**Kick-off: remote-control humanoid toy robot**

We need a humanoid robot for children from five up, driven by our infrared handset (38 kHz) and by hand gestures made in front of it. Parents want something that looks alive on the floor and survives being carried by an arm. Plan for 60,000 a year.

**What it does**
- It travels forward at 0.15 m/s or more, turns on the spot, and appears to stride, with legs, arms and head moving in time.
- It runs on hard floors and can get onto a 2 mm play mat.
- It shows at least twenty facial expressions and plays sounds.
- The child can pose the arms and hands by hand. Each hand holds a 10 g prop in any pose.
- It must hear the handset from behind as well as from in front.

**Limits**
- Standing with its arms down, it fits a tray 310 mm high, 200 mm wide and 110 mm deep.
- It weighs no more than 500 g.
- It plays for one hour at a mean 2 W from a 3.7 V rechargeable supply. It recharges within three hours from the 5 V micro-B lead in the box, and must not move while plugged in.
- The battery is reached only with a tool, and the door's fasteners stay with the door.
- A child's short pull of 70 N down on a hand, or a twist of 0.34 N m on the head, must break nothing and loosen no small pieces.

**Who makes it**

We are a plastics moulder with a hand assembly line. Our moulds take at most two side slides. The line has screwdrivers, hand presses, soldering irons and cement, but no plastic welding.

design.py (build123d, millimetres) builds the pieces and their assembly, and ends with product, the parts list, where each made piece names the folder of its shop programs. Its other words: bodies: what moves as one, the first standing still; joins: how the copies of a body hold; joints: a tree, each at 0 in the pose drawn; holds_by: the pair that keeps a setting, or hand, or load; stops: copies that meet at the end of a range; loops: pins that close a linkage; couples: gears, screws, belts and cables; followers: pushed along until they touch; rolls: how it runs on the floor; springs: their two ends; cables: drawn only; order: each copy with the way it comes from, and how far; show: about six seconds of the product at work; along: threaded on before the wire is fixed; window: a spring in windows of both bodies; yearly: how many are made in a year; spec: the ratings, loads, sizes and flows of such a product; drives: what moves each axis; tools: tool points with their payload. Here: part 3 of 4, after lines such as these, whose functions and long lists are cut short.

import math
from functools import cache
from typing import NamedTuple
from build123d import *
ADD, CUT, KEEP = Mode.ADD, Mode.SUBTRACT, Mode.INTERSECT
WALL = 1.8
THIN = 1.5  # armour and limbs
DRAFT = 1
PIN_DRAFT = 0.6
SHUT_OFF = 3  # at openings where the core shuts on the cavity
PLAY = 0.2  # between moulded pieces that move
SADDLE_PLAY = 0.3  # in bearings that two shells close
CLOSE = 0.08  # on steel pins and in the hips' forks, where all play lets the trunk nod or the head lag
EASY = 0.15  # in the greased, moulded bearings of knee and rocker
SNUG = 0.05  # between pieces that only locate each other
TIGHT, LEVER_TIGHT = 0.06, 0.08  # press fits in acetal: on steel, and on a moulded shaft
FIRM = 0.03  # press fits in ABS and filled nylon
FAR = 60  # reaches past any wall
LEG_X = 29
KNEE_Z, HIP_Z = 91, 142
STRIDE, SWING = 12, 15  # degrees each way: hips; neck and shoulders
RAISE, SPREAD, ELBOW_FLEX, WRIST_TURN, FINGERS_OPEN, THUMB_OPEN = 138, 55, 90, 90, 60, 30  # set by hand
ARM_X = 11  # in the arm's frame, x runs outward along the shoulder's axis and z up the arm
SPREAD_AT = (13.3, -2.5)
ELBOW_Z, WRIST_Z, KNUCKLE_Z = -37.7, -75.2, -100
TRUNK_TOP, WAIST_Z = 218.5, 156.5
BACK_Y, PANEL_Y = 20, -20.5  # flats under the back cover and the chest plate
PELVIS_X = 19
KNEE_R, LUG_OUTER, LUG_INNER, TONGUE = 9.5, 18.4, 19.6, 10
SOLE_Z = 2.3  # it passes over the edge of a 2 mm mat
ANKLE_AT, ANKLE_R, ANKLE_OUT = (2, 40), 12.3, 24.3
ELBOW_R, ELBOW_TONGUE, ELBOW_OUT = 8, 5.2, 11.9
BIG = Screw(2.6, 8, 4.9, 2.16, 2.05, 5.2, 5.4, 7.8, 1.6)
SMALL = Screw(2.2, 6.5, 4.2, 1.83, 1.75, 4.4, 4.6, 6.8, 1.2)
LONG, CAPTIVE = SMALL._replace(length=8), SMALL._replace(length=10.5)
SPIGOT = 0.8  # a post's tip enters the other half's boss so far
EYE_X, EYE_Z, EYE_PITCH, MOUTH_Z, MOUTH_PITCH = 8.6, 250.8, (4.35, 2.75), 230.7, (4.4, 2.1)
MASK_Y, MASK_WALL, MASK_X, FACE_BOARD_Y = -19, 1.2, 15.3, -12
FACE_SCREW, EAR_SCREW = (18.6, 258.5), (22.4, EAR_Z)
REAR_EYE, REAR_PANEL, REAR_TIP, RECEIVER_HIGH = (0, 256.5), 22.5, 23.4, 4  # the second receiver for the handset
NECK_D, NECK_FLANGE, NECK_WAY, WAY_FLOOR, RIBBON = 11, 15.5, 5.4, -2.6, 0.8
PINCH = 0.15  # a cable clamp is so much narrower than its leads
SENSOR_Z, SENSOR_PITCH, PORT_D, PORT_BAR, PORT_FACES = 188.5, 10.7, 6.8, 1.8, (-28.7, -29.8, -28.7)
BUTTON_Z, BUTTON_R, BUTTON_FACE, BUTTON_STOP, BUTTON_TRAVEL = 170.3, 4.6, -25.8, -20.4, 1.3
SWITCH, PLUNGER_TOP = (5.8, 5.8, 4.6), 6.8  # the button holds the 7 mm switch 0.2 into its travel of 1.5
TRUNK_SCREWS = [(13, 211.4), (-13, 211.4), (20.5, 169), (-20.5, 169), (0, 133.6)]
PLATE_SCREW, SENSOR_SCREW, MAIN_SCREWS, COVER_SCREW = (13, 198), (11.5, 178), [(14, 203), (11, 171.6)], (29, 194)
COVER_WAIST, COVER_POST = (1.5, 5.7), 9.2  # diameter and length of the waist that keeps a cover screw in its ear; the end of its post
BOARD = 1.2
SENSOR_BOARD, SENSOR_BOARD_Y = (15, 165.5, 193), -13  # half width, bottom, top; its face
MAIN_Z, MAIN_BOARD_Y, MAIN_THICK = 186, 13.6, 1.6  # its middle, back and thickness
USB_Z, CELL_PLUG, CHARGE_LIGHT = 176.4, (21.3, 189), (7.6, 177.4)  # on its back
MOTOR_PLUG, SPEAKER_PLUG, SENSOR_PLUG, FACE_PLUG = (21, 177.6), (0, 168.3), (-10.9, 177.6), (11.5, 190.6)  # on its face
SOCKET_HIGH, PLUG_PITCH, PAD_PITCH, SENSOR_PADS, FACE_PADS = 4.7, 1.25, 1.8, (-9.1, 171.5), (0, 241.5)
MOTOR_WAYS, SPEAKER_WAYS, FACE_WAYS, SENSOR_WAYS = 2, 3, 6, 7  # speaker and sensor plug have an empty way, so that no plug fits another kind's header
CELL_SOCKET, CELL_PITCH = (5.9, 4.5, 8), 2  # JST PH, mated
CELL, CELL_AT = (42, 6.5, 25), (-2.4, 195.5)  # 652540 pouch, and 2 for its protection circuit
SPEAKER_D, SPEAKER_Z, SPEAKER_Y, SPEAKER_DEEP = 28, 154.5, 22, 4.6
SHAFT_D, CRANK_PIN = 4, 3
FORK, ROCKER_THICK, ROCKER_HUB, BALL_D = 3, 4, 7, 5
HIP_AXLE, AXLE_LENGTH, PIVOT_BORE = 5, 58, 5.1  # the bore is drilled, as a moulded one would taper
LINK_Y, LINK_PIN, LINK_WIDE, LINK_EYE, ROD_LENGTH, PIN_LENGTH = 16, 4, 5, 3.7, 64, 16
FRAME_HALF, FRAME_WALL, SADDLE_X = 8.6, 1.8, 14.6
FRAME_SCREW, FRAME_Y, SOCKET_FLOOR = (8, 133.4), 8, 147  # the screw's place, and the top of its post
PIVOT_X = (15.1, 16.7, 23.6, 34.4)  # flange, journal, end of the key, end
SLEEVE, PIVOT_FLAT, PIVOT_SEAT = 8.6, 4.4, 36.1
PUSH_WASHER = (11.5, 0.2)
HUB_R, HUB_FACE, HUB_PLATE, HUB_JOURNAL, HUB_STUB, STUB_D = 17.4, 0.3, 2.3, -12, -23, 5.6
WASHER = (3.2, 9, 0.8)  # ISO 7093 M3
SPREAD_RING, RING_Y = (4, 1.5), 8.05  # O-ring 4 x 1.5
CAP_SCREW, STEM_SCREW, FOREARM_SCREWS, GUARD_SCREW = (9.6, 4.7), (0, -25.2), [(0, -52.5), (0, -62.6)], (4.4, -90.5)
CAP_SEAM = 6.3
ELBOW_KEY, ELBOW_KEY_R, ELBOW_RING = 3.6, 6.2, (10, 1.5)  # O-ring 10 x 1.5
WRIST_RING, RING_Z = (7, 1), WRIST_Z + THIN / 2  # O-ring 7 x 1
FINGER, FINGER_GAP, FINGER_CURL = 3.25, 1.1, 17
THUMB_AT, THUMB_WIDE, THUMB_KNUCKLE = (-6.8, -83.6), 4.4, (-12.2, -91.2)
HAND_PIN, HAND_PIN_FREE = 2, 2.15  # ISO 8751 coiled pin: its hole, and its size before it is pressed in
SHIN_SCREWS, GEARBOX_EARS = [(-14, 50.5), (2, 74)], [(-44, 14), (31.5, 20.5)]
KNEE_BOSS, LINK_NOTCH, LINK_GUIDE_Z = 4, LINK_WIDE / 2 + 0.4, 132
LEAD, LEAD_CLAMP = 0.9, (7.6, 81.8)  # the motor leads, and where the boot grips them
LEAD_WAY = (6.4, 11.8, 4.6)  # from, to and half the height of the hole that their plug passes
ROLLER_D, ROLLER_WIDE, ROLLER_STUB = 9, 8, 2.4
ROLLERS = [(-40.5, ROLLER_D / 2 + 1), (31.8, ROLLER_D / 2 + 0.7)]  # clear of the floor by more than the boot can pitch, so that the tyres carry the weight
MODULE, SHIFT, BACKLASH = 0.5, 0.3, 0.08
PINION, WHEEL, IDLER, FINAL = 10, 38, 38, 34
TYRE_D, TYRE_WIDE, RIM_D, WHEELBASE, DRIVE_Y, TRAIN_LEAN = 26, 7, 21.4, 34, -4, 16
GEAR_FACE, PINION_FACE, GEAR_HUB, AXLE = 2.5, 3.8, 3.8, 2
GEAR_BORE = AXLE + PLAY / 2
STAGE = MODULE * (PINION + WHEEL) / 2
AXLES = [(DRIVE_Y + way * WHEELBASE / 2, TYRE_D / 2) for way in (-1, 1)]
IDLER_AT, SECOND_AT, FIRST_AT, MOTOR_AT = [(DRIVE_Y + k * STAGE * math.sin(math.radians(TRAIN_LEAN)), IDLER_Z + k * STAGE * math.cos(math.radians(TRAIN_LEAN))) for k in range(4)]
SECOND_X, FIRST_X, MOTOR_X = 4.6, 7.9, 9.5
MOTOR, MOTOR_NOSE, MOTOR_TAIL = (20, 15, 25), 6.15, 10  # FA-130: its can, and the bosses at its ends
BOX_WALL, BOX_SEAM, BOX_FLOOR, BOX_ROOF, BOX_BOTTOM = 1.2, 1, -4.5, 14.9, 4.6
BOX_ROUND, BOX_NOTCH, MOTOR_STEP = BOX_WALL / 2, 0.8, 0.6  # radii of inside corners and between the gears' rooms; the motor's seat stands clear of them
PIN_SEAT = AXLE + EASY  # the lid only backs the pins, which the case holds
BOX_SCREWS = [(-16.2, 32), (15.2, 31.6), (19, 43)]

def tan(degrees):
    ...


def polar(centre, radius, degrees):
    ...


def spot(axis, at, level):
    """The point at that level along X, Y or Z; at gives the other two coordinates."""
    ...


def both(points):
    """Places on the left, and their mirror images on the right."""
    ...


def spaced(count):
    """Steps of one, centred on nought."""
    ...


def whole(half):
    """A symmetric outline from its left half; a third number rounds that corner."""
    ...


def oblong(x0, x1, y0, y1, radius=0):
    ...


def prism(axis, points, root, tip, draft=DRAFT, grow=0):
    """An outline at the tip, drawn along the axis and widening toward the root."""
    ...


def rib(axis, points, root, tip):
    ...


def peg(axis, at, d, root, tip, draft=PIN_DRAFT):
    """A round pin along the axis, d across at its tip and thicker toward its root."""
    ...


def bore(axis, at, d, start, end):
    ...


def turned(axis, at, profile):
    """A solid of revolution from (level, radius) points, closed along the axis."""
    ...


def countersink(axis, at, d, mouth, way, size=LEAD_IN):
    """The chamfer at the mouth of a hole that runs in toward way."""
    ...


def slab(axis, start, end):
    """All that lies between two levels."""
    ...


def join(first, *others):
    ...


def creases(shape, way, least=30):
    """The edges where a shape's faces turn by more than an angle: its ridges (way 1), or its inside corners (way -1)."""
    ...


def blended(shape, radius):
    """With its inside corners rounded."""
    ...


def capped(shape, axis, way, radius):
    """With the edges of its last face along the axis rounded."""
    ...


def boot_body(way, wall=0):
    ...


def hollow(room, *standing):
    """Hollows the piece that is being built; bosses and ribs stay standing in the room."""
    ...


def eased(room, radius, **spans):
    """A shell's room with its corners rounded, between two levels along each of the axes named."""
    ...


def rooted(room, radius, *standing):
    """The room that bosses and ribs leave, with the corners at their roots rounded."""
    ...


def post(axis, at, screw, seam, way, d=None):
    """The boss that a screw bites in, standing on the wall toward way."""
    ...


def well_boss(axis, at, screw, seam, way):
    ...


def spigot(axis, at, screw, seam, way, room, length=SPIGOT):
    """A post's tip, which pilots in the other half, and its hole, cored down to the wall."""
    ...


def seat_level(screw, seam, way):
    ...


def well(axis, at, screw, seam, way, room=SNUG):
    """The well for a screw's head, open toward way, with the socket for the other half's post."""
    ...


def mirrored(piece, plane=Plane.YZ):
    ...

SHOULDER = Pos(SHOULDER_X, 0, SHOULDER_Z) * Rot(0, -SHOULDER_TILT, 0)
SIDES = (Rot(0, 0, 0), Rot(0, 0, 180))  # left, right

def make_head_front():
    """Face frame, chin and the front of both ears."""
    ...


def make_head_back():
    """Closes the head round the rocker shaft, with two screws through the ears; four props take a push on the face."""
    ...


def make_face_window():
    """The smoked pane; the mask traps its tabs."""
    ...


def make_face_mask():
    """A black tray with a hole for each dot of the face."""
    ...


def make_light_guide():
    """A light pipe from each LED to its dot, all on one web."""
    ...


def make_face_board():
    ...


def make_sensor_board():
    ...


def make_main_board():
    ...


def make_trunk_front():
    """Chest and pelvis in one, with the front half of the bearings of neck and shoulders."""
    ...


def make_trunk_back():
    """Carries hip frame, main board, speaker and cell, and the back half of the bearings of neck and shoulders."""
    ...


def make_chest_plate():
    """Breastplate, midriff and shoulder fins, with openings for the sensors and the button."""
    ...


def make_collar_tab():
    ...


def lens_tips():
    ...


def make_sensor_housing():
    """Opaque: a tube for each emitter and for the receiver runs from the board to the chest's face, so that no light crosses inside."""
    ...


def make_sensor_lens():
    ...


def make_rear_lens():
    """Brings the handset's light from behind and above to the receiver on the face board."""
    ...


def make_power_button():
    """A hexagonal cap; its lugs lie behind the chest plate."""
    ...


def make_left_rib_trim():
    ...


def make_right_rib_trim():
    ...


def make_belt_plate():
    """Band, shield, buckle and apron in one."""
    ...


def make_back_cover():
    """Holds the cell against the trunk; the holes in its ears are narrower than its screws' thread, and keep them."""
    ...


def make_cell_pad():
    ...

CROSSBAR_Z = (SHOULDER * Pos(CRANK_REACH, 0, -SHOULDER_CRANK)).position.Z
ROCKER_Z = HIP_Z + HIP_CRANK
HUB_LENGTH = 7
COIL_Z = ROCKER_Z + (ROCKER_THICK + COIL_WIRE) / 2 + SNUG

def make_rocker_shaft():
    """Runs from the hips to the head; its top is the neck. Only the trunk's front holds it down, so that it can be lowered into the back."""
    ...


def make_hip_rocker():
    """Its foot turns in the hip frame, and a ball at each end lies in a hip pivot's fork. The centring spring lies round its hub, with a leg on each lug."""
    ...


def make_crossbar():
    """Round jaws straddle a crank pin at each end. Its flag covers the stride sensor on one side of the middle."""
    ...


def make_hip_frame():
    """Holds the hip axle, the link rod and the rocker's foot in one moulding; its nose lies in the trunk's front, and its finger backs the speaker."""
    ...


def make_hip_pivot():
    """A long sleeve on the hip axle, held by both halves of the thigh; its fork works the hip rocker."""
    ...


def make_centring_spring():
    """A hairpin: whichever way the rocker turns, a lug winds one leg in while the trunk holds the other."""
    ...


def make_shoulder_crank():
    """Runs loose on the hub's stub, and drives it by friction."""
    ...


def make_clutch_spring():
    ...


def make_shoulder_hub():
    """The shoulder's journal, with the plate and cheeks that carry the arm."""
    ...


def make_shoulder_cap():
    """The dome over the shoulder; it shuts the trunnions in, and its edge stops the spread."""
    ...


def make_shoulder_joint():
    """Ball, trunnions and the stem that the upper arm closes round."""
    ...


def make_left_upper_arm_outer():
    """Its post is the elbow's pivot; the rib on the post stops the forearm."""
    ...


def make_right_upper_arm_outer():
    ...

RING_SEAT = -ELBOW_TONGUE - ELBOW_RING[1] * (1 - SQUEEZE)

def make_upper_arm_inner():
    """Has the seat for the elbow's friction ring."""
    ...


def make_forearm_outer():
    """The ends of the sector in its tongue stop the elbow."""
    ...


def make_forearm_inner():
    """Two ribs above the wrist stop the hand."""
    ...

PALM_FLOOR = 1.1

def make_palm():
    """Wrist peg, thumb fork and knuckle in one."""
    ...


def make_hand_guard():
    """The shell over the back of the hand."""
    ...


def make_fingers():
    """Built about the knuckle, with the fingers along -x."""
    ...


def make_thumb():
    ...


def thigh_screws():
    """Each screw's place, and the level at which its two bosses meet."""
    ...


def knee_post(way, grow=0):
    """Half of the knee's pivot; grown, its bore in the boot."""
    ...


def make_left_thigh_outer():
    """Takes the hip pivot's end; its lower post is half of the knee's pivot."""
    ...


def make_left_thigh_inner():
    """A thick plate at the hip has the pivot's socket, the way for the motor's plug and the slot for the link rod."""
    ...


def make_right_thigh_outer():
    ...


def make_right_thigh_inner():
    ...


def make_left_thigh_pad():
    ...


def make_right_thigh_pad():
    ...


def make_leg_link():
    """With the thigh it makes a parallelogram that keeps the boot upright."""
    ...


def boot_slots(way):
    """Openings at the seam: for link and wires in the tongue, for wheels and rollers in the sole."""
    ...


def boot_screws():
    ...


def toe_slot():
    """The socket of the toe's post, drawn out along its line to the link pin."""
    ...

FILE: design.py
def boot_half(way):
    """Knee tongue, shin, ankle disc and foot in one; the screws go in from the inner side.

    The link pin is pressed into the outer half. The inner half slips over it and is clocked by a slot at the toe; its other sockets stand clear.
    """
    room, knee, pin, cheek = boot_body(way, THIN), (0, KNEE_Z), (LINK_Y, KNEE_Z), way * (LINK_WIDE / 2 + PLAY)
    screws, (y, z) = boot_screws(), LEAD_CLAMP
    rounded = eased(eased(room, THIN / 2, X=(0, way * FAR), Z=(0, SOLE_Z + 2 * THIN)), THIN / 2, X=(way * KNEE_BOSS, way * TONGUE), Z=(KNEE_Z - KNEE_BOSS, KNEE_Z + KNEE_R))
    standing = [peg("X", pin, LINK_PIN + 4.6, way * 12, cheek),
                rib("X", oblong(y - 2.3, y + 2.3, z - 0.6, z + 0.6), way * 20, way * (LEAD - PINCH) / 2), *(peg("X", at, ROLLER_STUB + 2.8, way * 30, 0) for at in ROLLERS)]
    if way > 0:
        standing += [post("X", at, BIG, 0, 1) for at, _ in screws]
        standing += [rib("X", oblong(y - 0.6, y + 0.6, z - 3.9, z + 3.9), 30, BOX_SEAM) for y, z in GEARBOX_EARS]  # shoulders for the gearbox's ears
    else:
        standing += [well_boss("X", at, BIG, seam, -1) for at, seam in screws]
    with BuildPart() as boot:
        add(boot_body(way) & slab("X", 0, way * FAR))
        hollow(rooted(rounded, THIN / 2, peg("X", knee, BIG.boss + 3.2, way * 12, way * KNEE_BOSS)), *standing)
        add([*boot_slots(way), peg("X", SECOND_AT, TYRE_D, 0, way * (BOX_ROOF + BOX_WALL + PLAY))], mode=CUT)  # the last clears the gearbox
        add([knee_post(way, EASY), countersink("X", knee, BIG.boss + 0.3, way * TONGUE, -way)], mode=CUT)
        add([bore("X", pin, LINK_PIN - FIRM if way > 0 else LINK_PIN + CLOSE, 0, way * (PIN_LENGTH / 2 + PLAY)), countersink("X", pin, LINK_PIN, cheek, way)], mode=CUT)
        add([peg("X", at, ROLLER_STUB + SNUG, 0, way * 11) for at in ROLLERS], mode=CUT)
        for at, seam in screws:
            if way > 0:
                spigot("X", at, BIG, 0, 1, room, SPIGOT - seam)
            else:
                well("X", at, BIG, seam, -1, -SNUG if at == GEARBOX_EARS[0] else SADDLE_PLAY / 2)
        if way < 0:
            add(toe_slot(), mode=CUT)
        out = way * ANKLE_OUT
        add(peg("X", ANKLE_AT, 17, out + way, out - way * 0.5, 10) - peg("X", ANKLE_AT, 14.6, out - way, out + way * 2, 10), mode=CUT)
        if way > 0:
            notch = prism("X", oblong(-0.5, 0.5, ANKLE_R - 1.9, ANKLE_R + 2), ANKLE_OUT + 1, ANKLE_OUT - 0.9, 5)
            add([Pos(0, *ANKLE_AT) * Rot(22.5 + 45 * k, 0, 0) * notch for k in range(8)], mode=CUT)
    return boot.part


def make_left_boot_outer():
    return boot_half(1)


def make_left_boot_inner():
    return boot_half(-1)


def make_right_boot_outer():
    return mirrored(make_left_boot_outer())


def make_right_boot_inner():
    return mirrored(make_left_boot_inner())


def make_roller():
    r, half, stub = ROLLER_D / 2, ROLLER_WIDE / 2, ROLLER_STUB / 2
    side = [(0, r), (half - 0.5, r - 0.08), (half, r - 0.5), (half, r - 1.4), (0.9, r - 1.5), (0.9, stub + 0.15), (half, stub + 0.02), (half + 3.2, stub - 0.02), (half + 3.5, stub - 0.3)]
    with BuildPart() as roller:
        with BuildSketch():
            Polygon((-half - 3.5, 0), (half + 3.5, 0), *reversed(side), *((-x, y) for x, y in side[1:]), align=None)
        revolve(axis=Axis.X)
    return roller.part


# ==== Boot drive ====
def gear(teeth, shift, start, end):
    """Involute teeth of 20 degrees along X, one of them on +Y."""
    pitch = MODULE * teeth / 2
    base, tip, root = pitch * math.cos(math.radians(20)), pitch + MODULE * (0.95 + shift), pitch - MODULE * (1.25 - shift)
    involute = lambda r: math.degrees(math.tan(a := math.acos(min(base / r, 1))) - a)
    half = lambda r: math.degrees((MODULE * (math.pi / 2 + 2 * shift * tan(20)) - BACKLASH) / (2 * pitch)) + involute(pitch) - involute(r)
    low, edges = max(root, base), []
    point = lambda r, angle: spot("X", polar((0, 0), r, angle), start)
    for k in range(teeth):
        at = 360 * k / teeth
        for way in (-1, 1):
            edges.append(Edge.make_three_point_arc(*(point(r, at + way * half(r)) for r in (low, (low + tip) / 2, tip))))
            if low > root:
                edges.append(Edge.make_line(point(root, at + way * half(low)), point(low, at + way * half(low))))
        edges += [Edge.make_line(point(tip, at - half(tip)), point(tip, at + half(tip))), Edge.make_line(point(root, at + half(low)), point(root, at + 360 / teeth - half(low)))]
    return Solid.extrude(Face(Wire(edges)), Vector(end - start, 0, 0))


def axle_hole(mouth, d=GEAR_BORE):
    """Chamfered at the end that meets the pin."""
    return [bore("X", (0, 0), d, -20, 20), countersink("X", (0, 0), d, mouth, 1, 0.3)]


def dish(face, floor, teeth):
    """The recess that thins a wheel's web between hub and rim."""
    return peg("X", (0, 0), MODULE * teeth - 4.6, face + (face - floor), floor, 3) - peg("X", (0, 0), GEAR_HUB + 0.6, floor - (face - floor), face + 2 * (face - floor), 0)


def make_motor_pinion():
    with BuildPart() as pinion:
        add(gear(PINION, SHIFT, 0, GEAR_FACE + 0.7))
        add(bore("X", (0, 0), MOTOR_NOSE - SNUG, -1, 5), mode=KEEP)  # topped, to pass the lid's seat for the motor
        add(axle_hole(0, AXLE - TIGHT), mode=CUT)
    return pinion.part


def make_cluster_gear():
    """Wheel and pinion in one."""
    top = PINION_FACE + GEAR_FACE
    with BuildPart() as cluster:
        add(gear(WHEEL, -SHIFT, PINION_FACE, top))
        add(gear(PINION, SHIFT, 0, PINION_FACE))
        add(dish(top, top - 1, WHEEL), mode=CUT)
        add(bore("X", (0, 0), GEAR_HUB, top, top + 0.25))
        add(axle_hole(0), mode=CUT)
    return cluster.part


def make_idler_gear():
    with BuildPart() as idler:
        add(gear(IDLER, -SHIFT, 0.3, 0.3 + GEAR_FACE))
        add(dish(0.3 + GEAR_FACE, GEAR_FACE - 0.7, IDLER), mode=CUT)
        add(bore("X", (0, 0), GEAR_HUB, 0, GEAR_FACE + 0.6))
        add(axle_hole(0), mode=CUT)
    return idler.part


WHEEL_HUB = (BOX_FLOOR + 0.5, TYRE_WIDE / 2 + 4.4)


def make_drive_wheel():
    """Rim, flange and gear in one."""
    r, half, (low, high) = RIM_D / 2, TYRE_WIDE / 2, WHEEL_HUB
    with BuildPart() as wheel:
        with BuildSketch():
            Polygon((low, 0), (high, 0), (high, 2.3), (half + 1, 2.3), (half + 1, r + 0.7), (half, r + 0.7), (half, r), (0.4 - half, r - 0.07), (-half, r - 0.4),
                    (-half, r - 1.4), (half - 0.3, r - 1.5), (half - 0.3, 2.35), (low, 2.25), align=None)
        revolve(axis=Axis.X)
        add(gear(FINAL, SHIFT, half + 1, half + 4))
        add(dish(half + 4, half + 1.4, FINAL), mode=CUT)
        add(axle_hole(low), mode=CUT)
    return wheel.part


def make_tyre():
    with BuildPart() as tyre:
        with BuildSketch(Plane.YZ):
            Circle(TYRE_D / 2)
            Circle(RIM_D / 2 - 0.3, mode=CUT)  # stretched onto the rim
        extrude(amount=TYRE_WIDE / 2, both=True)
        fillet([e for e in tyre.edges().filter_by(GeomType.CIRCLE) if e.radius > RIM_D / 2], 0.8)
    return tyre.part


MOTOR_PLACE = Pos(0, *MOTOR_AT) * Rot(-TRAIN_LEAN, 0, 0)


def motor_bay(wall, root, tip):
    long, flat = MOTOR[0] / 2 + PLAY / 2, MOTOR[1] / 2 + PLAY / 2
    return MOTOR_PLACE * prism("X", oblong(-long, long, -flat, flat, 4), root, tip, 0.5, BOX_WALL - wall)


@cache
def gearbox_body(way, wall=0):
    """way is 1 for the lid, -1 for the case; its bottom is open, and the sole closes it."""
    root, tip = BOX_SEAM - way, (BOX_ROOF if way > 0 else BOX_FLOOR) + way * (BOX_WALL - wall)
    grow = BOX_WALL - wall - abs(tip - BOX_SEAM) * tan(PIN_DRAFT)
    rooms = [(at, TYRE_D / 2 + 0.7) for at in AXLES] + [(at, MODULE * (WHEEL / 2 + 1) + 0.55) for at in (IDLER_AT, SECOND_AT, FIRST_AT)]
    bay = motor_bay(wall, root, tip if way > 0 else MOTOR_X - MOTOR[2] - MOTOR_STEP - BOX_WALL + wall)
    skirt = prism("X", oblong(AXLES[0][0], AXLES[1][0], -5, TYRE_D / 2), root, tip)
    notch, edge = BOX_NOTCH + wall, BOX_ROUND + BOX_WALL - wall
    train = blended(join(*(peg("X", at, 2 * (r + grow), root, tip) for at, r in rooms), skirt, *[bay] * (way > 0)), notch)
    return capped(train, "X", way, edge) if way > 0 else blended(join(capped(train, "X", way, edge), capped(bay, "X", way, edge)), notch)


def gearbox_trim(way):
    """The lid's lower edge is bevelled to clear the sole's."""
    edge = [(-2, 0), (12.5, 0), (13.6, 1.8), (25, 1.8), (25, 100), (-2, 100)]
    return prism("Y", [(BOX_SEAM + way * x, BOX_BOTTOM + up + x * tan(SHUT_OFF)) for x, up in edge], -FAR, FAR, 0)


def ear(at, toward, radius, flare=0.3):
    """A lug about a screw that reaches toward a point on the gearbox, as (y, z)."""
    angle = math.degrees(math.atan2(at[1] - toward[1], at[0] - toward[0]))
    tip = polar(at, radius, angle)
    return [polar(toward, radius + flare, angle - 90), (*polar(tip, radius, angle - 90), radius - 0.2), (*polar(tip, radius, angle + 90), radius - 0.2), polar(toward, radius + flare, angle + 90)]


def screw_ears(radius):
    return [ear(at, toward, radius, flare) for at, toward, flare in zip(BOX_SCREWS, (IDLER_AT, SECOND_AT, (8, 49)), (0.3, 13, 0.3))]


def gear_pins():
    """Each pin's place, and where its gear begins and ends."""
    cluster = PINION_FACE + GEAR_FACE + 0.25
    return [*((at, *WHEEL_HUB) for at in AXLES), (IDLER_AT, SECOND_X, SECOND_X + GEAR_FACE + 0.6), (SECOND_AT, SECOND_X, SECOND_X + cluster), (FIRST_AT, FIRST_X, FIRST_X + cluster)]


PIN_END = BOX_ROOF + 1.3
WHEEL_PIN, GEAR_PIN, PIN_GRIP = 26, 16, 2.8  # their holes are parallel for so far
BOX_POST = BOX_SEAM - 5.4  # the floor of the screws' holes


def motor_window():
    """Lets the terminals slide in, and the leads out."""
    return MOTOR_PLACE * prism("X", oblong(-4.2, 4.2, MOTOR[1] / 2 - 1, MOTOR[1] / 2 + 4), BOX_SEAM + 1, MOTOR_X - MOTOR[2] + 0.4, SHUT_OFF)


def pin_foot(at):
    return PIN_END - (WHEEL_PIN if at in AXLES else GEAR_PIN)


def make_gearbox_case():
    """Carries the motor's tail and the gears' pins; two ears hang it on the boot's screws."""
    toe, heel, tail = *GEARBOX_EARS, MOTOR_X - MOTOR[2]
    with BuildPart() as case:
        add(gearbox_body(-1) & slab("X", BOX_SEAM, -FAR))
        add([prism("X", points, BOX_SEAM, -BOX_SEAM) for points in (ear(toe, (AXLES[0][0], AXLES[0][1] + 5), 3.9), ear(heel, AXLES[1], 4.2))])
        add([prism("X", points, BOX_SEAM, BOX_SEAM - THIN) for points in screw_ears(2.6)])
        fillet(creases(case.part, -1), BOX_ROUND)
        add(gearbox_trim(-1), mode=KEEP)
        add([peg("X", at, SMALL.post, BOX_SEAM - THIN, BOX_POST - 1) for at in BOX_SCREWS])
        add([peg("X", at, 4.6, BOX_FLOOR - 1, pin_foot(at) - 1.1, DRAFT) for at in AXLES])
        hollow(gearbox_body(-1, BOX_WALL), peg("X", MOTOR_AT, MOTOR_TAIL + 2, tail - MOTOR_STEP - 0.2, tail, 55))
        add([peg("X", at, 4.4, BOX_FLOOR - 0.5, start - PLAY, DRAFT) for at, start, _ in gear_pins() if at not in AXLES])
        fillet(creases(case.part, -1, 60).filter_by_position(Axis.X, BOX_FLOOR - SNUG, BOX_FLOOR + SNUG), BOX_ROUND)
        add([peg("X", at, 4.4, BOX_FLOOR - 0.5, WHEEL_HUB[0] - PLAY, DRAFT) for at in AXLES])
        for at, start, _ in gear_pins():
            add([bore("X", at, AXLE - FIRM, pin_foot(at), start), peg("X", at, AXLE - FIRM, start, pin_foot(at) + PIN_GRIP), countersink("X", at, AXLE, start - PLAY, -1, 0.3)], mode=CUT)
        add([peg("X", at, AXLE, BOX_FLOOR - 2, pin_foot(at) - BOX_WALL, DRAFT) for at in (IDLER_AT, SECOND_AT, FIRST_AT)], mode=CUT)  # cores their bosses
        add([bore("X", MOTOR_AT, MOTOR_TAIL + SNUG, -20, -10), countersink("X", MOTOR_AT, MOTOR_TAIL, tail, -1, 0.3), motor_window()], mode=CUT)
        add([bore("X", at, BIG.post + 2 * SNUG, -3, 3) for at in GEARBOX_EARS], mode=CUT)
        for at in BOX_SCREWS:
            spigot("X", at, SMALL, BOX_SEAM, -1, slab("X", BOX_POST, 0))
    return case.part


def pinion_room(grow=0):
    return peg("X", MOTOR_AT, MOTOR_NOSE + 0.9 + grow, BOX_ROOF + 3, MOTOR_X + 1.7 - grow / 2, SHUT_OFF)


def make_gearbox_lid():
    """Pilots on the case's posts, and shuts the pins in. It takes the motor's nose beside the first gear's pin, so one moulding sets that mesh."""
    face, roof = MOTOR_X + SNUG, BOX_ROOF + 1
    seat = [peg("X", MOTOR_AT, MOTOR_NOSE + 3.6, roof, face), MOTOR_PLACE * rib("X", oblong(-12, 12, 0.2, 1.4), roof, face + 0.4)]
    bosses = [peg("X", at, GEAR_HUB + (0.1 if at in (IDLER_AT, SECOND_AT) else 0.4), roof, end + PLAY) for at, _, end in gear_pins()]  # slimmer where a cluster gear's teeth pass
    with BuildPart() as lid:
        add(gearbox_body(1) & slab("X", BOX_SEAM, FAR))
        add([prism("X", points, BOX_SEAM, seat_level(SMALL, BOX_SEAM, 1)) for points in screw_ears(3.4)])
        fillet(creases(lid.part, -1), BOX_ROUND)
        add(gearbox_trim(1), mode=KEEP)
        hollow(rooted(gearbox_body(1, BOX_WALL), BOX_WALL / 3, *seat), *bosses[:-1])
        fillet(creases(lid.part, -1, 60).filter_by_position(Axis.Z, TYRE_D / 2 - GEAR_HUB, FIRST_AT[1]), BOX_WALL / 4)
        add(peg("X", FIRST_AT, MODULE * (WHEEL + 3), 0, BOX_ROOF) & bore("X", MOTOR_AT, STAGE, 0, roof), mode=CUT)  # the first gear runs in through the motor's seat
        add([bosses[-1], *(peg("X", at, GEAR_HUB, PIN_END - 0.5, PIN_END + 1.1, 10) for at, _, _ in gear_pins())])
        fillet(creases(lid.part, -1).filter_by_position(Axis.X, BOX_ROOF + BOX_WALL - SNUG, PIN_END), BOX_ROUND)
        add([bore("X", MOTOR_AT, MOTOR_NOSE + SNUG, 0, roof), countersink("X", MOTOR_AT, MOTOR_NOSE, face, 1), pinion_room()], mode=CUT)
        for at, _, end in gear_pins():
            add([peg("X", at, PIN_SEAT, 0, PIN_END + SNUG), countersink("X", at, AXLE, end + PLAY, 1)], mode=CUT)
        for at in BOX_SCREWS:
            well("X", at, SMALL, BOX_SEAM, 1)
    return lid.part


# ==== Bought parts ====
def make_screw(screw):
    r = screw.d / 2
    with BuildPart() as part:
        with BuildSketch(Plane.XZ):
            Polygon((0, -screw.length), (r / 5, -screw.length), (r, 0.8 * screw.d - screw.length), (r, 0), (screw.head / 2, 0), (screw.head / 2, 0.55 * screw.height),
                    (screw.head / 3, screw.height), (0, screw.height), align=None)
        revolve(axis=Axis.Z)
        with BuildSketch(Plane.XY.offset(screw.height)):
            Rectangle(screw.d, screw.d / 4)
            Rectangle(screw.d / 4, screw.d)
        extrude(amount=-screw.height / 2, mode=CUT)
    return part.part


def make_cover_screw():
    d, length = COVER_WAIST
    with BuildPart() as screw:
        add(make_screw(CAPTIVE))
        add(bore("Z", (0, 0), CAPTIVE.d + 1, -length, 0) - bore("Z", (0, 0), d, -length, 0), mode=CUT)
    return screw.part


def make_pin(d, length):
    with BuildPart() as pin:
        Cylinder(d / 2, length, align=(Align.CENTER, Align.CENTER, Align.MIN))
        chamfer(pin.edges().filter_by(GeomType.CIRCLE), d / 10)
    return pin.part


def make_spring_pin(length):
    with BuildPart() as pin:
        add(make_pin(HAND_PIN_FREE, length))
        Cylinder(HAND_PIN / 2 - 0.3, 2 * length, mode=CUT)
    return pin.part


def make_washer():
    with BuildPart() as washer:
        with BuildSketch():
            Circle(WASHER[1] / 2)
            Circle(WASHER[0] / 2, mode=CUT)
        extrude(amount=WASHER[2])
    return washer.part


def make_push_washer():
    with BuildPart() as washer:
        with BuildSketch():
            Circle(PUSH_WASHER[0] / 2)
            Circle(SHAFT_D / 2 - 0.1, mode=CUT)  # its teeth bite the shaft
            with PolarLocations(SHAFT_D / 2 + 0.6, 6):
                Rectangle(2.4, 0.6, mode=CUT)
        extrude(amount=PUSH_WASHER[1])
    return washer.part


def make_ring(size):
    with BuildPart() as ring:
        Torus(sum(size) / 2, size[1] / 2)
    return ring.part


def make_motor():
    wide, flat, long = MOTOR
    with BuildPart() as motor:
        add(bore("X", (0, 0), wide, -long, 0) & slab("Z", -flat / 2, flat / 2))
        add([bore("X", (0, 0), MOTOR_TAIL, -long - 2, -long), bore("X", (0, 0), MOTOR_NOSE, 0, 1.6)])
        add([prism("X", oblong(y - 1, y + 1, flat / 2 - 1, flat / 2 + 1.6), 1.2 - long, 1.6 - long, 0) for y in (-2.6, 2.6)])  # terminals
        add(bore("X", (0, 0), AXLE + SNUG, 2 - long, 2), mode=CUT)
    return motor.part


def make_motor_shaft():
    with BuildPart() as shaft:
        add(bore("X", (0, 0), AXLE, 2.1 - MOTOR[2], 5))
    return shaft.part


def make_cell():
    with BuildPart() as cell:
        Box(*CELL)
        fillet(cell.edges().filter_by(Axis.X), 2)
    return cell.part


def make_speaker():
    with BuildPart() as speaker:
        add(turned("Y", (0, 0), [(0, SPEAKER_D / 2), (-1.8, SPEAKER_D / 2), (-2.4, 7.5), (-SPEAKER_DEEP, 7.5)]))
        add(turned("Y", (0, 0), [(0, SPEAKER_D / 2 - 2), (-1, 6), (-0.3, 0)]), mode=CUT)
    return speaker.part


def make_switch():
    with BuildPart() as switch:
        Box(*SWITCH, align=(Align.CENTER, Align.CENTER, Align.MIN))
        add(bore("Z", (0, 0), 3.1, PLUNGER_TOP - 4 - BUTTON_TRAVEL, 6), mode=CUT)
    return switch.part


def make_switch_plunger():
    with BuildPart() as plunger:
        add(bore("Z", (0, 0), 3, PLUNGER_TOP - 4, PLUNGER_TOP))
    return plunger.part

def make_socket(wide, deep=3.2, high=SOCKET_HIGH):
    with BuildPart() as socket:
        Box(wide, deep, high, align=(Align.CENTER, Align.CENTER, Align.MIN))
        add(prism("Z", oblong(-0.6, 0.6, deep / 2 - 0.5, deep), high / 2, high + 1, 0), mode=CUT)
    return socket.part


def make_plug(ways):
    return make_socket(ways * PLUG_PITCH + 1.75)


def make_usb_socket():
    with BuildPart() as socket:
        add(prism("Z", whole([(2.9, -1.25), (3.75, -0.3), (3.75, 1.25)]), 0, 6.5, 0))
        add(prism("Z", whole([(2.9, -1.25), (3.75, -0.3), (3.75, 1.25)]), 2, 7, 0, -0.3), mode=CUT)
        add(prism("Z", oblong(-2.5, 2.5, 0, 0.6), 2, 5.5, 0))
    return socket.part


# ==== Places ====
def facing(axis, at, level, way):
    """A place whose z points along the axis: a screw's head lies toward way."""
    return Location(Plane(spot(axis, at, level), x_dir=(0, 0, 1) if axis == "X" else (1, 0, 0), z_dir=spot(axis, (0, 0), way)))


def in_well(axis, at, screw, seam, way):
    return facing(axis, at, seat_level(screw, seam, way), way)


def on_leg(side, at, x, way):
    return Pos(side * LEG_X, 0, 0) * facing("X", at, side * x, side * way)


def gear_turns():
    """How far each gear stands turned so that its teeth mesh: pinion, first, second, idler, both wheels."""
    def mesh(at, teeth, turn, other, other_teeth):
        line = math.degrees(math.atan2(other[1] - at[1], other[0] - at[0]))
        return line + 180 + (180 + (line - turn) * teeth) / other_teeth

    first = mesh(MOTOR_AT, PINION, 0, FIRST_AT, WHEEL)
    second = mesh(FIRST_AT, PINION, first, SECOND_AT, WHEEL)
    idler = mesh(SECOND_AT, PINION, second, IDLER_AT, IDLER)
    return 0, first, second, idler, [mesh(IDLER_AT, IDLER, idler, at, FINAL) for at in AXLES]


LEGS = (1, -1)  # left, right
BOOTS = [Pos(side * LEG_X, 0, 0) for side in LEGS]
SHOULDERS = [side * SHOULDER for side in SIDES]
ARMS = [shoulder * Pos(ARM_X, 0, 0) for shoulder in SHOULDERS]
UPRIGHT = Rot(90, 0, 0)  # a board's face looks forward
MAIN_FACE = MAIN_BOARD_Y - MAIN_THICK
PLUG_Y = MAIN_FACE - SOCKET_HIGH

if __name__ == "__main__":
    big, small, knuckle_pin, thumb_pin, link_pin = make_screw(BIG), make_screw(SMALL), make_spring_pin(18), make_spring_pin(10), make_pin(LINK_PIN, PIN_LENGTH)
    wheel_pin, gear_pin, washer, motor, motor_shaft = make_pin(AXLE, WHEEL_PIN), make_pin(AXLE, GEAR_PIN), make_washer(), make_motor(), make_motor_shaft()
    case, lid, pinion, cluster, idler = make_gearbox_case(), make_gearbox_lid(), make_motor_pinion(), make_cluster_gear(), make_idler_gear()
    wheel, tyre, roller, link, pivot, long = make_drive_wheel(), make_tyre(), make_roller(), make_leg_link(), make_hip_pivot(), make_screw(LONG)
    crank, clutch, hub, cap, joint = make_shoulder_crank(), make_clutch_spring(), make_shoulder_hub(), make_shoulder_cap(), make_shoulder_joint()
    small_ring, large_ring, upper_inner, fore_outer, fore_inner = make_ring(SPREAD_RING), make_ring(ELBOW_RING), make_upper_arm_inner(), make_forearm_outer(), make_forearm_inner()
    palm, ring, guard, fingers, thumb, socket = make_palm(), make_ring(WRIST_RING), make_hand_guard(), make_fingers(), make_thumb(), make_plug(MOTOR_WAYS)
    lens, cover_screw = make_sensor_lens(), make_cover_screw()
    pinion_turn, first_turn, second_turn, idler_turn, wheel_turns = gear_turns()
    assembly = Compound(children=[
        Pos() * make_trunk_back(),  # Trunk back-1
        Pos() * make_trunk_front(),  # Trunk front-1
        Pos() * make_chest_plate(),  # Chest plate-1
        Pos() * make_collar_tab(),  # Collar tab-1
        Pos() * make_sensor_housing(),  # Sensor housing-1
        *[facing("Y", at, tip, -1) * lens for at, tip in lens_tips()],  # Sensor lens
        Pos() * make_power_button(),  # Power button-1
        Pos() * make_left_rib_trim(),  # Left rib trim-1
        Pos() * make_right_rib_trim(),  # Right rib trim-1
        Pos() * make_belt_plate(),  # Belt plate-1
        Pos() * make_back_cover(),  # Back cover-1
        Pos(CELL_AT[0], BACK_Y + CELL[1] / 2, CELL_AT[1]) * make_cell(),  # Cell-1
        facing("Y", CELL_AT, BACK_Y + CELL[1], 1) * make_cell_pad(),  # Cell pad-1
        Pos(0, SPEAKER_Y, SPEAKER_Z) * make_speaker(),  # Speaker-1
        Pos(0, MAIN_BOARD_Y, MAIN_Z) * UPRIGHT * make_main_board(),  # Main board-1
        Pos(0, SENSOR_BOARD_Y + BOARD, SENSOR_Z) * UPRIGHT * make_sensor_board(),  # Sensor board-1
        facing("Y", (0, BUTTON_Z), SENSOR_BOARD_Y, -1) * make_switch(),  # Power switch-1
        facing("Y", (0, BUTTON_Z), SENSOR_BOARD_Y, -1) * make_switch_plunger(),  # Switch plunger-1
        facing("Y", (0, USB_Z), MAIN_BOARD_Y, 1) * make_usb_socket(),  # USB socket-1
        facing("Y", CELL_PLUG, MAIN_BOARD_Y, 1) * Rot(0, 0, 90) * make_socket(*CELL_SOCKET),  # Cell plug-1
        *[facing("Y", at, MAIN_FACE, -1) * socket for at in both([MOTOR_PLUG])],  # Motor plug
        facing("Y", SPEAKER_PLUG, MAIN_FACE, -1) * make_plug(SPEAKER_WAYS),  # Speaker plug-1
        facing("Y", SENSOR_PLUG, MAIN_FACE, -1) * make_plug(SENSOR_WAYS),  # Sensor plug-1
        facing("Y", FACE_PLUG, MAIN_FACE, -1) * make_plug(FACE_WAYS),  # Face plug-1
        *[in_well("Y", at, BIG, 0, 1) * big for at in TRUNK_SCREWS],  # Trunk screw
        *[facing("Y", at, PANEL_Y + WALL, 1) * small for at in both([PLATE_SCREW])],  # Plate screw
        *[facing("Y", at, SENSOR_BOARD_Y + BOARD, 1) * small for at in both([SENSOR_SCREW])],  # Sensor screw
        *[facing("Y", at, MAIN_FACE, -1) * small for at in both(MAIN_SCREWS)],  # Board screw
        *[facing("Y", at, FRAME_Y - FRAME_WALL, -1) * small for at in both([FRAME_SCREW])],  # Frame screw
        *[facing("Y", at, BACK_Y + THIN, 1) * cover_screw for at in both([COVER_SCREW])],  # Cover screw
        Pos() * make_head_front(),  # Head front-1
        Pos() * make_head_back(),  # Head back-1
        Pos() * make_face_window(),  # Face window-1
        Pos() * make_face_mask(),  # Face mask-1
        Pos() * make_light_guide(),  # Light guide-1
        facing("Y", REAR_EYE, REAR_TIP, 1) * make_rear_lens(),  # Rear lens-1
        Pos(0, FACE_BOARD_Y + BOARD, EYE_Z) * UPRIGHT * make_face_board(),  # Face board-1
        *[facing("Y", at, FACE_BOARD_Y + BOARD, 1) * long for at in both([FACE_SCREW])],  # Face screw
        *[in_well("Y", at, BIG, 0, 1) * big for at in both([EAR_SCREW])],  # Head screw
        Pos() * make_rocker_shaft(),  # Rocker shaft-1
        Pos(0, 0, CROSSBAR_Z) * make_crossbar(),  # Crossbar-1
        Pos(0, 0, ROCKER_Z) * make_hip_rocker(),  # Hip rocker-1
        Pos(0, 0, COIL_Z) * make_centring_spring(),  # Centring spring-1
        Pos(0, 0, CROSSBAR_Z + FORK / 2 - HUB_LENGTH - PUSH_WASHER[1]) * make_push_washer(),  # Push-on washer-1
        Pos() * make_hip_frame(),  # Hip frame-1
        facing("X", (0, HIP_Z), -AXLE_LENGTH / 2, 1) * make_pin(HIP_AXLE, AXLE_LENGTH),  # Hip axle-1
        facing("X", (LINK_Y, HIP_Z), -ROD_LENGTH / 2, 1) * make_pin(LINK_PIN, ROD_LENGTH),  # Link rod-1
        *[at * crank for at in SHOULDERS],  # Shoulder crank
        *[at * facing("X", (0, 0), HUB_STUB, 1) * clutch for at in SHOULDERS],  # Clutch spring
        *[at * facing("X", (0, 0), HUB_STUB, -1) * washer for at in SHOULDERS],  # Clutch washer
        *[at * facing("X", (0, 0), HUB_STUB - WASHER[2], -1) * big for at in SHOULDERS],  # Clutch screw
        *[at * hub for at in SHOULDERS],  # Shoulder hub
        *[at * cap for at in SHOULDERS],  # Shoulder cap
        *[at * in_well("X", hole, SMALL, CAP_SEAM, -1) * small for at in SHOULDERS for hole in both([CAP_SCREW])],  # Cap screw
        *[at * joint for at in SHOULDERS],  # Shoulder joint
        *[at * facing("Y", SPREAD_AT, way * RING_Y, 1) * small_ring for at in SHOULDERS for way in (1, -1)],  # Shoulder ring
        ARMS[0] * make_left_upper_arm_outer(),  # Left upper arm outer-1
        ARMS[1] * make_right_upper_arm_outer(),  # Right upper arm outer-1
        *[at * upper_inner for at in ARMS],  # Upper arm inner
        *[at * in_well("X", hole, SMALL, 0, -1) * small for at in ARMS for hole in (STEM_SCREW, (0, ELBOW_Z))],  # Upper arm screw
        *[at * facing("X", (0, ELBOW_Z), (RING_SEAT - ELBOW_TONGUE) / 2, 1) * large_ring for at in ARMS],  # Elbow ring
        *[at * fore_outer for at in ARMS],  # Forearm outer
        *[at * fore_inner for at in ARMS],  # Forearm inner
        *[at * in_well("X", hole, SMALL, 0, -1) * small for at in ARMS for hole in FOREARM_SCREWS],  # Forearm screw
        *[at * palm for at in ARMS],  # Palm
        *[at * Pos(0, 0, RING_Z) * ring for at in ARMS],  # Wrist ring
        *[at * guard for at in ARMS],  # Hand guard
        *[at * facing("X", hole, PALM_FLOOR - THIN, -1) * small for at in ARMS for hole in both([GUARD_SCREW])],  # Guard screw
        *[at * Pos(0, 0, KNUCKLE_Z) * Rot(0, -FINGER_CURL, 0) * fingers for at in ARMS],  # Fingers
        *[at * thumb for at in ARMS],  # Thumb
        *[at * facing("Y", (0, KNUCKLE_Z), -9, 1) * knuckle_pin for at in ARMS],  # Knuckle pin
        *[at * facing("Y", THUMB_AT, -5, 1) * thumb_pin for at in ARMS],  # Thumb pin
        BOOTS[0] * make_left_thigh_outer(),  # Left thigh outer-1
        BOOTS[0] * make_left_thigh_inner(),  # Left thigh inner-1
        BOOTS[0] * make_left_thigh_pad(),  # Left thigh pad-1
        BOOTS[1] * make_right_thigh_outer(),  # Right thigh outer-1
        BOOTS[1] * make_right_thigh_inner(),  # Right thigh inner-1
        BOOTS[1] * make_right_thigh_pad(),  # Right thigh pad-1
        *[on_leg(side, at, seat_level(BIG, seam, -1), -1) * big for side in LEGS for at, seam in thigh_screws()],  # Thigh screw
        *[side * Pos(0, 0, HIP_Z) * pivot for side in SIDES],  # Hip pivot
        *[facing("X", (0, HIP_Z), side * PIVOT_SEAT, side) * small for side in LEGS],  # Pivot screw
        *[at * Pos(0, LINK_Y, HIP_Z) * link for at in BOOTS],  # Leg link
        *[at * facing("X", (LINK_Y, KNEE_Z), -PIN_LENGTH / 2, 1) * link_pin for at in BOOTS],  # Link pin
        BOOTS[0] * make_left_boot_outer(),  # Left boot outer-1
        BOOTS[0] * make_left_boot_inner(),  # Left boot inner-1
        BOOTS[1] * make_right_boot_outer(),  # Right boot outer-1
        BOOTS[1] * make_right_boot_inner(),  # Right boot inner-1
        *[on_leg(side, at, seat_level(BIG, seam, -1), -1) * big for side in LEGS for at, seam in boot_screws()],  # Boot screw
        *[at * Pos(0, *centre) * roller for at in BOOTS for centre in ROLLERS],  # Roller
        *[at * case for at in BOOTS],  # Gearbox case
        *[at * lid for at in BOOTS],  # Gearbox lid
        *[at * in_well("X", hole, SMALL, BOX_SEAM, 1) * small for at in BOOTS for hole in BOX_SCREWS],  # Gearbox screw
        *[at * facing("X", centre, PIN_END, -1) * wheel_pin for at in BOOTS for centre in AXLES],  # Wheel pin
        *[at * facing("X", centre, PIN_END, -1) * gear_pin for at in BOOTS for centre in (IDLER_AT, SECOND_AT, FIRST_AT)],  # Gear pin
        *[at * MOTOR_PLACE * Pos(MOTOR_X, 0, 0) * motor for at in BOOTS],  # Motor
        *[at * Pos(MOTOR_X, *MOTOR_AT) * motor_shaft for at in BOOTS],  # Motor shaft
        *[at * Pos(MOTOR_X + 1.8, *MOTOR_AT) * Rot(pinion_turn, 0, 0) * pinion for at in BOOTS],  # Motor pinion
        *[at * Pos(x, *centre) * Rot(turn, 0, 0) * cluster for at in BOOTS for x, centre, turn in ((FIRST_X, FIRST_AT, first_turn), (SECOND_X, SECOND_AT, second_turn))],  # Cluster gear
        *[at * Pos(SECOND_X, *IDLER_AT) * Rot(idler_turn, 0, 0) * idler for at in BOOTS],  # Idler gear
        *[at * Pos(0, *centre) * Rot(turn, 0, 0) * wheel for at in BOOTS for centre, turn in zip(AXLES, wheel_turns)],  # Drive wheel
        *[at * Pos(0, *centre) * tyre for at in BOOTS for centre in AXLES],  # Tyre
    ])


# ==== The product ====
RED, GREY, PALE, BLACK, NATURAL = "#d8100c plastic", "#434345 plastic", "#cdcdd0 plastic", "#141416 plastic", "white plastic"
X, Y, Z = [1, 0, 0], [0, 1, 0], [0, 0, 1]
FRONT, BELOW = [0, -1, 0], [0, 0, -1]


def made(material, finish, *names, **more):
    return {name: {"folder": name.lower().replace(" ", "_"), "material": material, "finish": finish, **more} for name in names}


def bought(what, *names, **more):
    return {name: {"bought": what, **more} for name in names}


def handed(*names):
    return [f"{hand} {name}" for name in names for hand in ("Left", "Right")]


def copies(name, count, k=0):
    """The names of one side's copies."""
    return [f"{name}-{k * count + n + 1}" for n in range(count)]


def put(names, way=None, travel=40):
    return {"put": [names] if isinstance(names, str) else names, **({"from": list(way), "travel": travel} if way else {})}


def group(name, *steps):
    return {"group": name, "steps": list(steps)}


def hinge(name, on, moves, at, axis, **more):
    return {"name": name, "type": "hinge", "on": on, "moves": moves, "at": list(at), "axis": list(axis), **more}


def cable(d, colour, *points):
    """A lead through (body, place) points; each end says which way it runs there, and between them it heads midway between the way from the last point and the way to the next."""
    places, through = [Vector(*p[1]) for p in points], []
    for k, (body, _, *way) in enumerate(points):
        heading = Vector(*way[0]) if way else (places[k + 1] - places[k]).normalized() + (places[k] - places[k - 1]).normalized()
        through.append([body, list(places[k]), list(heading.normalized())])
    return {"d": d, "finish": f"{colour} plastic", "through": through}


def ribbon(*points):
    """Six cores side by side through (body, middle, pitch) points; a point may say which way they run there."""
    return [cable(RIBBON, "grey", *((body, (x + k * pitch, y, z), *way) for body, (x, y, z), pitch, *way in points)) for k in spaced(6)]


def leg(k, hand):
    """Bodies, joints and steps of one leg."""
    side, s, n = LEGS[k], hand.lower(), k + 1
    x, inward = side * LEG_X, [-side, 0, 0]
    thigh, boot, link = f"{s} thigh", f"{s} boot", f"{s} link"
    (first, second), wheels, tyres, rollers = copies("Cluster gear", 2, k), copies("Drive wheel", 2, k), copies("Tyre", 2, k), copies("Roller", 2, k)
    pins, idler, pinion, case = copies("Wheel pin", 2, k) + copies("Gear pin", 3, k), f"Idler gear-{n}", f"Motor pinion-{n}", f"Gearbox case-{n}"
    turning = {"front wheel": (AXLES[0], [wheels[0], tyres[0]]), "rear wheel": (AXLES[1], [wheels[1], tyres[1]]), "idler": (IDLER_AT, [idler]),
               "second gear": (SECOND_AT, [second]), "first gear": (FIRST_AT, [first]), "rotor": (MOTOR_AT, [pinion, f"Motor shaft-{n}"]),
               "toe roller": (ROLLERS[0], rollers[:1]), "heel roller": (ROLLERS[1], rollers[1:])}
    mesh = lambda follows, drive, ratio, *between: {"follows": f"{s} {follows}", "drive": f"{s} {drive}", "ratio": -ratio, "between": between}
    return {
        "bodies": {thigh: [f"{hand} thigh outer-1", f"{hand} thigh inner-1", f"{hand} thigh pad-1", *copies("Thigh screw", 2, k), f"Hip pivot-{n}", f"Pivot screw-{n}"],
                   link: [f"Leg link-{n}"],
                   boot: [f"{hand} boot outer-1", f"{hand} boot inner-1", *copies("Boot screw", 4, k), f"Link pin-{n}", case, f"Gearbox lid-{n}", *copies("Gearbox screw", 3, k), *pins, f"Motor-{n}"],
                   **{f"{s} {name}": members for name, (_, members) in turning.items()}},
        "joins": [[f"{hand} thigh pad-1", f"{hand} thigh outer-1", "glue"], [pinion, f"Motor shaft-{n}", "press"], [f"{hand} rib trim-1", "Trunk front-1", "glue"],
                  *([f"Hip pivot-{n}", f"{hand} thigh {half}-1", "press"] for half in ("inner", "outer")), [f"Link pin-{n}", f"{hand} boot outer-1", "press"], *([pin, case, "press"] for pin in pins),
                  *([tyre, wheel, "press"] for tyre, wheel in zip(tyres, wheels))],
        "joints": [hinge(f"{s} hip", "trunk", thigh, (side * PELVIS_X, 0, HIP_Z), X, range=[-STRIDE, STRIDE]),
                   hinge(f"{s} knee", thigh, boot, (x, 0, KNEE_Z), X, range=[-STRIDE, STRIDE]),
                   hinge(link, "trunk", link, (x, LINK_Y, HIP_Z), X, range=[-STRIDE, STRIDE]),
                   *(hinge(f"{s} {name}", boot, f"{s} {name}", (x + (MOTOR_X if name == "rotor" else 0), *at), X) for name, (at, _) in turning.items())],
        "stops": [{"joint": f"{s} hip", "at": end, "between": [f"{hand} thigh inner-1", "Link rod-1"]} for end in (-STRIDE, STRIDE)],
        "loops": [{"between": [link, boot], "at": [x, LINK_Y, KNEE_Z], "axis": X}],
        "couples": [mesh("idler", "front wheel", FINAL / IDLER, idler, wheels[0]), mesh("rear wheel", "idler", IDLER / FINAL, wheels[1], idler),
                    mesh("second gear", "idler", IDLER / PINION, second, idler), mesh("first gear", "second gear", WHEEL / PINION, first, second),
                    mesh("rotor", "first gear", WHEEL / PINION, pinion, first)],
        # 130 motor at 3.7 V: 0.6 mN m at 8,000 rpm and 2 mN m stalled at 0.8 A, through 49:1 at 70 %
        "drives": [{"joint": f"{s} front wheel", "by": [f"Motor-{n}", f"Motor shaft-{n}"], "rated": 0.02, "peak": 0.065, "speed": 960}],
        "cables": [motor_lead(k, s, pole, colour) for pole, colour in ((1, "red"), (-1, "black"))],
        "order": [*(group(f"{s} wheel {i + 1}", put(wheels[i]), put(tyres[i], [-1, 0, 0], 10)) for i in (0, 1)),
                  group(f"{s} motor", put([f"Motor-{n}", f"Motor shaft-{n}"]), put(pinion, X, 6)),
                  group(f"{s} gearbox", put(case), put(pins, X), put(f"@{s} wheel 1", X), put(f"@{s} wheel 2", X), put(idler, X), put(second, X), put(f"@{s} motor", X), put(first, X),
                        put(f"Gearbox lid-{n}", X), put(copies("Gearbox screw", 3, k), X)),
                  group(f"{s} leg", put(f"{hand} boot outer-1"), put(f"@{s} gearbox", inward, 50), put(rollers, inward), put(f"Link pin-{n}", inward), put(f"Leg link-{n}", inward),
                        put(f"{hand} boot inner-1", inward), put(copies("Boot screw", 4, k), inward), put(f"{hand} thigh outer-1", [side, 0, 0]), put(f"{hand} thigh inner-1", inward),
                        put(copies("Thigh screw", 2, k), inward), put(f"Hip pivot-{n}", inward), put(f"Pivot screw-{n}", [side, 0, 0]), put(f"{hand} thigh pad-1", [side, 0, 0]))]}


def motor_lead(k, s, pole, colour):
    side, off = LEGS[k], pole * 0.55
    x, plug, (y, z) = side * LEG_X, side * MOTOR_PLUG[0] + pole * 0.62, LEAD_CLAMP
    tag = (BOOTS[k] * MOTOR_PLACE * Pos(MOTOR_X - MOTOR[2] + 1.4, pole * 2.6, MOTOR[1] / 2 + 1.6)).position
    boot, thigh, way = f"{s} boot", f"{s} thigh", sum(LEAD_WAY[:2]) / 2 + off
    gripped = [(boot, (x, y + off, z + up), Z) for up in (-1.6, 1.6)]
    return cable(LEAD, colour, (boot, tag, (0.2, 0.25, 1)), (boot, (x - 9, 10 + off, 71)), *gripped, (boot, (x, y + off, KNEE_Z), Z),
                 (thigh, (x + side * 2, 6 + off, KNEE_Z + 15)), (thigh, (x + side * 5, 6 + off, 122)), (thigh, (x + side * 1, way - 1, HIP_Z - 5)),
                 (thigh, (side * (PIVOT_X[2] + 0.6), way, HIP_Z), (-side, 0, 0)), ("trunk", (side * (PIVOT_X[1] + 0.6), way + 0.6, HIP_Z), (-side, 0, 0)),
                 ("trunk", (side * 12.6, way + 1.2, HIP_Z + 5.5)), ("trunk", (side * 12.4, way + 1.4, WAIST_Z)), ("trunk", (side * 14 + off, 5, 166 - side * off)),
                 ("trunk", (side * 15.4 + off, -1, 174.6 - side * off)), ("trunk", (plug - side * 1.5, 1.5, MOTOR_PLUG[1] + 0.4)), ("trunk", (plug, PLUG_Y, MOTOR_PLUG[1]), Y))


def arm(k, hand):
    """Bodies, joints and steps of one arm."""
    s, n, flip = hand.lower(), k + 1, LEGS[k]
    at = lambda x, z, frame=ARMS[k]: (frame * Pos(x, 0, z)).position
    out, up = at(1, 0) - at(0, 0), at(0, 1) - at(0, 0)
    inward, spread = -out, [0, -flip, 0]
    crank, hub, cap, joint, outer = f"Shoulder crank-{n}", f"Shoulder hub-{n}", f"Shoulder cap-{n}", f"Shoulder joint-{n}", f"{hand} upper arm outer-1"
    rings, forearm, palm, fingers, thumb = copies("Shoulder ring", 2, k), f"Forearm outer-{n}", f"Palm-{n}", f"Fingers-{n}", f"Thumb-{n}"
    stop = lambda name, end, *between: {"joint": f"{s} {name}", "at": end, "between": between}
    return {
        "bodies": {f"{s} crank": [crank], f"{s} shoulder": [hub, cap, *copies("Cap screw", 2, k), f"Clutch spring-{n}", f"Clutch washer-{n}", f"Clutch screw-{n}"],
                   f"{s} upper arm": [joint, *rings, outer, f"Upper arm inner-{n}", f"Elbow ring-{n}", *copies("Upper arm screw", 2, k)],
                   f"{s} forearm": [forearm, f"Forearm inner-{n}", *copies("Forearm screw", 2, k)],
                   f"{s} hand": [palm, f"Wrist ring-{n}", f"Hand guard-{n}", *copies("Guard screw", 2, k), f"Knuckle pin-{n}", f"Thumb pin-{n}"], f"{s} fingers": [fingers], f"{s} thumb": [thumb]},
        "joins": [[f"Knuckle pin-{n}", palm, "press"], [f"Thumb pin-{n}", palm, "press"]],
        "joints": [hinge(f"{s} swing", "trunk", f"{s} crank", at(HUB_JOURNAL - 1, 0, SHOULDERS[k]), out, range=[-SWING, SWING]),
                   hinge(f"{s} raise", f"{s} crank", f"{s} shoulder", at(HUB_JOURNAL - 1, 0, SHOULDERS[k]), out * -flip, range=[-RAISE, RAISE], holds_by=[hub, crank]),
                   hinge(f"{s} spread", f"{s} shoulder", f"{s} upper arm", at(*SPREAD_AT, SHOULDERS[k]), spread, range=[0, SPREAD], holds_by=[rings[0], cap]),
                   hinge(f"{s} elbow", f"{s} upper arm", f"{s} forearm", at(0, ELBOW_Z), out * -flip, range=[0, ELBOW_FLEX], holds_by=[f"Elbow ring-{n}", f"Forearm inner-{n}"]),
                   hinge(f"{s} wrist", f"{s} forearm", f"{s} hand", at(0, WRIST_Z + 1), up * flip, range=[-WRIST_TURN, WRIST_TURN], holds_by=[f"Wrist ring-{n}", f"Forearm inner-{n}"]),
                   hinge(f"{s} fingers", f"{s} hand", f"{s} fingers", at(0, KNUCKLE_Z), spread, range=[0, FINGERS_OPEN], holds_by=[f"Knuckle pin-{n}", fingers]),
                   hinge(f"{s} thumb", f"{s} hand", f"{s} thumb", at(*THUMB_AT), [0, flip, 0], range=[0, THUMB_OPEN], holds_by=[f"Thumb pin-{n}", thumb])],
        "stops": [stop("spread", 0, joint, hub), stop("spread", SPREAD, joint, cap), stop("elbow", 0, forearm, outer), stop("elbow", ELBOW_FLEX, forearm, outer),
                  stop("wrist", -WRIST_TURN, palm, f"Forearm inner-{n}"), stop("wrist", WRIST_TURN, palm, f"Forearm inner-{n}"),
                  stop("fingers", 0, fingers, thumb), stop("fingers", FINGERS_OPEN, fingers, palm), stop("thumb", 0, thumb, palm), stop("thumb", THUMB_OPEN, thumb, palm)],
        "couples": [{"follows": f"{s} swing", "drive": "neck", "ratio": 1, "between": [crank, "Crossbar-1"]}],  # a pin in a fork, with its ratio at mid stroke
        "tools": [{"on": palm, "at": list(at(-6, KNUCKLE_Z + 5)), "payload_kg": 0.01}],
        "order": [group(f"{s} hand", put(palm), {"put": [f"Wrist ring-{n}"], "in_place": "opened"}, put(thumb, inward), put(f"Thumb pin-{n}", FRONT), put(fingers, -up), put(f"Knuckle pin-{n}", FRONT), put(f"Hand guard-{n}", out),
                        put(copies("Guard screw", 2, k), inward)),
                  group(f"{s} joint", put(joint), {"put": rings, "in_place": "opened"}),
                  group(f"{s} inner half", put(f"Upper arm inner-{n}"), put(f"Elbow ring-{n}", out)),
                  group(f"{s} arm", put(forearm), put(f"@{s} hand", inward), put(f"Forearm inner-{n}", inward), put(copies("Forearm screw", 2, k), inward), put(outer, out),
                        put(f"@{s} joint", inward), put(f"@{s} inner half", inward), put(copies("Upper arm screw", 2, k), inward), put(cap, out), put(hub, inward),
                        put(copies("Cap screw", 2, k), inward), put(crank, inward), put(f"Clutch spring-{n}", inward), put(f"Clutch washer-{n}", inward), put(f"Clutch screw-{n}", inward))]}


LIMBS = [part(k, hand) for part in (leg, arm) for k, hand in enumerate(("Left", "Right"))]
PLUGS = ["USB socket-1", "Cell plug-1", "Motor plug-1", "Motor plug-2", "Speaker plug-1", "Sensor plug-1", "Face plug-1"]


def of_limbs(key):
    return [item for limb in LIMBS for item in limb.get(key, [])]


product = {
    "name": "Scoot remote-control humanoid toy robot",
    "yearly": 60000,
    "pieces": {
        **made("ABS", RED, "Trunk back", "Trunk front", "Back cover", "Head front", "Head back", "Shoulder cap", "Upper arm inner", "Forearm outer", "Forearm inner", "Hand guard",
               *handed("upper arm outer", "thigh outer", "thigh inner", "boot outer", "boot inner")),
        **made("ABS", GREY, "Chest plate"),
        **made("ABS", PALE, "Collar tab", "Power button", "Belt plate", *handed("rib trim")),
        **made("ABS", BLACK, "Face mask", "Shoulder hub", "Shoulder joint", "Palm", "Fingers", "Thumb", "Sensor housing", *handed("thigh pad")),
        **made("PA6-GF30", BLACK, "Leg link", "Hip frame"),
        **made("ABS", NATURAL, "Gearbox case", "Gearbox lid"),
        **made("acetal (POM)", NATURAL, "Hip pivot", "Hip rocker", "Crossbar", "Shoulder crank", "Motor pinion", "Cluster gear", "Idler gear"),
        **made("acetal (POM)", BLACK, "Rocker shaft", "Drive wheel", "Roller"),
        **made("PC", "clear dark grey", "Face window"),
        **made("PC", "#8fe0ff plastic", "Light guide"),
        **made("PC", "#08080a plastic", "Sensor lens", "Rear lens"),  # black to the eye, clear to infrared
        **made("TPE", "black rubber", "Tyre"),
        **made("foam", "black foam", "Cell pad"),
        **made("stainless steel 304", "stainless steel", "Centring spring", "Clutch spring"),
        **made("FR4", "green", "Main board", "Sensor board", "Face board"),
        **bought("TAPPING 2.6x8", "Trunk screw", "Head screw", "Clutch screw", "Thigh screw", "Boot screw"),
        **bought("TAPPING 2.2x6.5", *(f"{where} screw" for where in ("Plate", "Sensor", "Board", "Frame", "Cap", "Upper arm", "Forearm", "Guard", "Pivot", "Gearbox"))),
        **bought("TAPPING 2.2x8", "Face screw"),
        **bought("captive pan-head screw for plastics 2.2 x 10.5, with a waisted shank", "Cover screw", finish="zinc steel", material="steel", grams=0.35,
                 threads=[{"male": True, "d": CAPTIVE.d, "pitch": -0.8, "from": [0, 0, -COVER_WAIST[1]], "to": [0, 0, -CAPTIVE.length]}]),
        **bought("coiled spring pin ISO 8751 2 x 18, light duty", "Knuckle pin", finish="blackened steel", material="spring steel", flexible=True),
        **bought("coiled spring pin ISO 8751 2 x 10, light duty", "Thumb pin", finish="blackened steel", material="spring steel", flexible=True),
        **bought("ISO2338 4x16", "Link pin"), **bought("ISO2338 2x26", "Wheel pin"), **bought("ISO2338 2x16", "Gear pin"),
        **bought("hardened and ground steel shaft 4 x 64", "Link rod", finish="steel", material="bearing steel 100Cr6", grams=6.3),
        **bought("hardened and ground steel shaft 5 x 58", "Hip axle", finish="steel", material="bearing steel 100Cr6", grams=8.9),
        **bought("ORING 7x1", "Wrist ring"), **bought("ORING 4x1.5", "Shoulder ring"), **bought("ORING 10x1.5", "Elbow ring"),
        **bought("push-on washer for a 4 mm shaft", "Push-on washer", finish="blackened steel", material="spring steel", flexible=True, grams=0.15),
        **bought("large washer ISO 7093 M3", "Clutch washer", finish="zinc steel", material="steel", grams=0.35),
        **bought("brushed DC motor 130, 3 to 4.5 V, 1 W, with suppression capacitor and a knurled shaft 5 long", "Motor", finish="zinc steel", grams=16.3),
        **bought("brushed DC motor 130, 3 to 4.5 V, 1 W, with suppression capacitor and a knurled shaft 5 long", "Motor shaft", finish="steel", grams=0.7),
        **bought("lithium-polymer cell 652540, 3.7 V 600 mAh, with protection circuit and its own thermistor cut-out", "Cell", finish="aluminium", grams=13),
        **bought("speaker 28 mm, 8 ohm 0.5 W, with self-adhesive rim", "Speaker", finish="zinc steel", grams=5),
        **bought("self-locking push switch 5.8 x 5.8 x 7, 0.1 A, 1.5 mm on its own return spring", "Power switch", "Switch plunger", finish=BLACK, grams=0.2),
        **bought("USB micro-B socket, upright, 5 V 1.8 A", "USB socket", finish="nickel", grams=0.5),
        **bought("keyed 2 mm header and plug JST PH, 2 ways, upright, 2 A", "Cell plug", finish=NATURAL, grams=0.25),
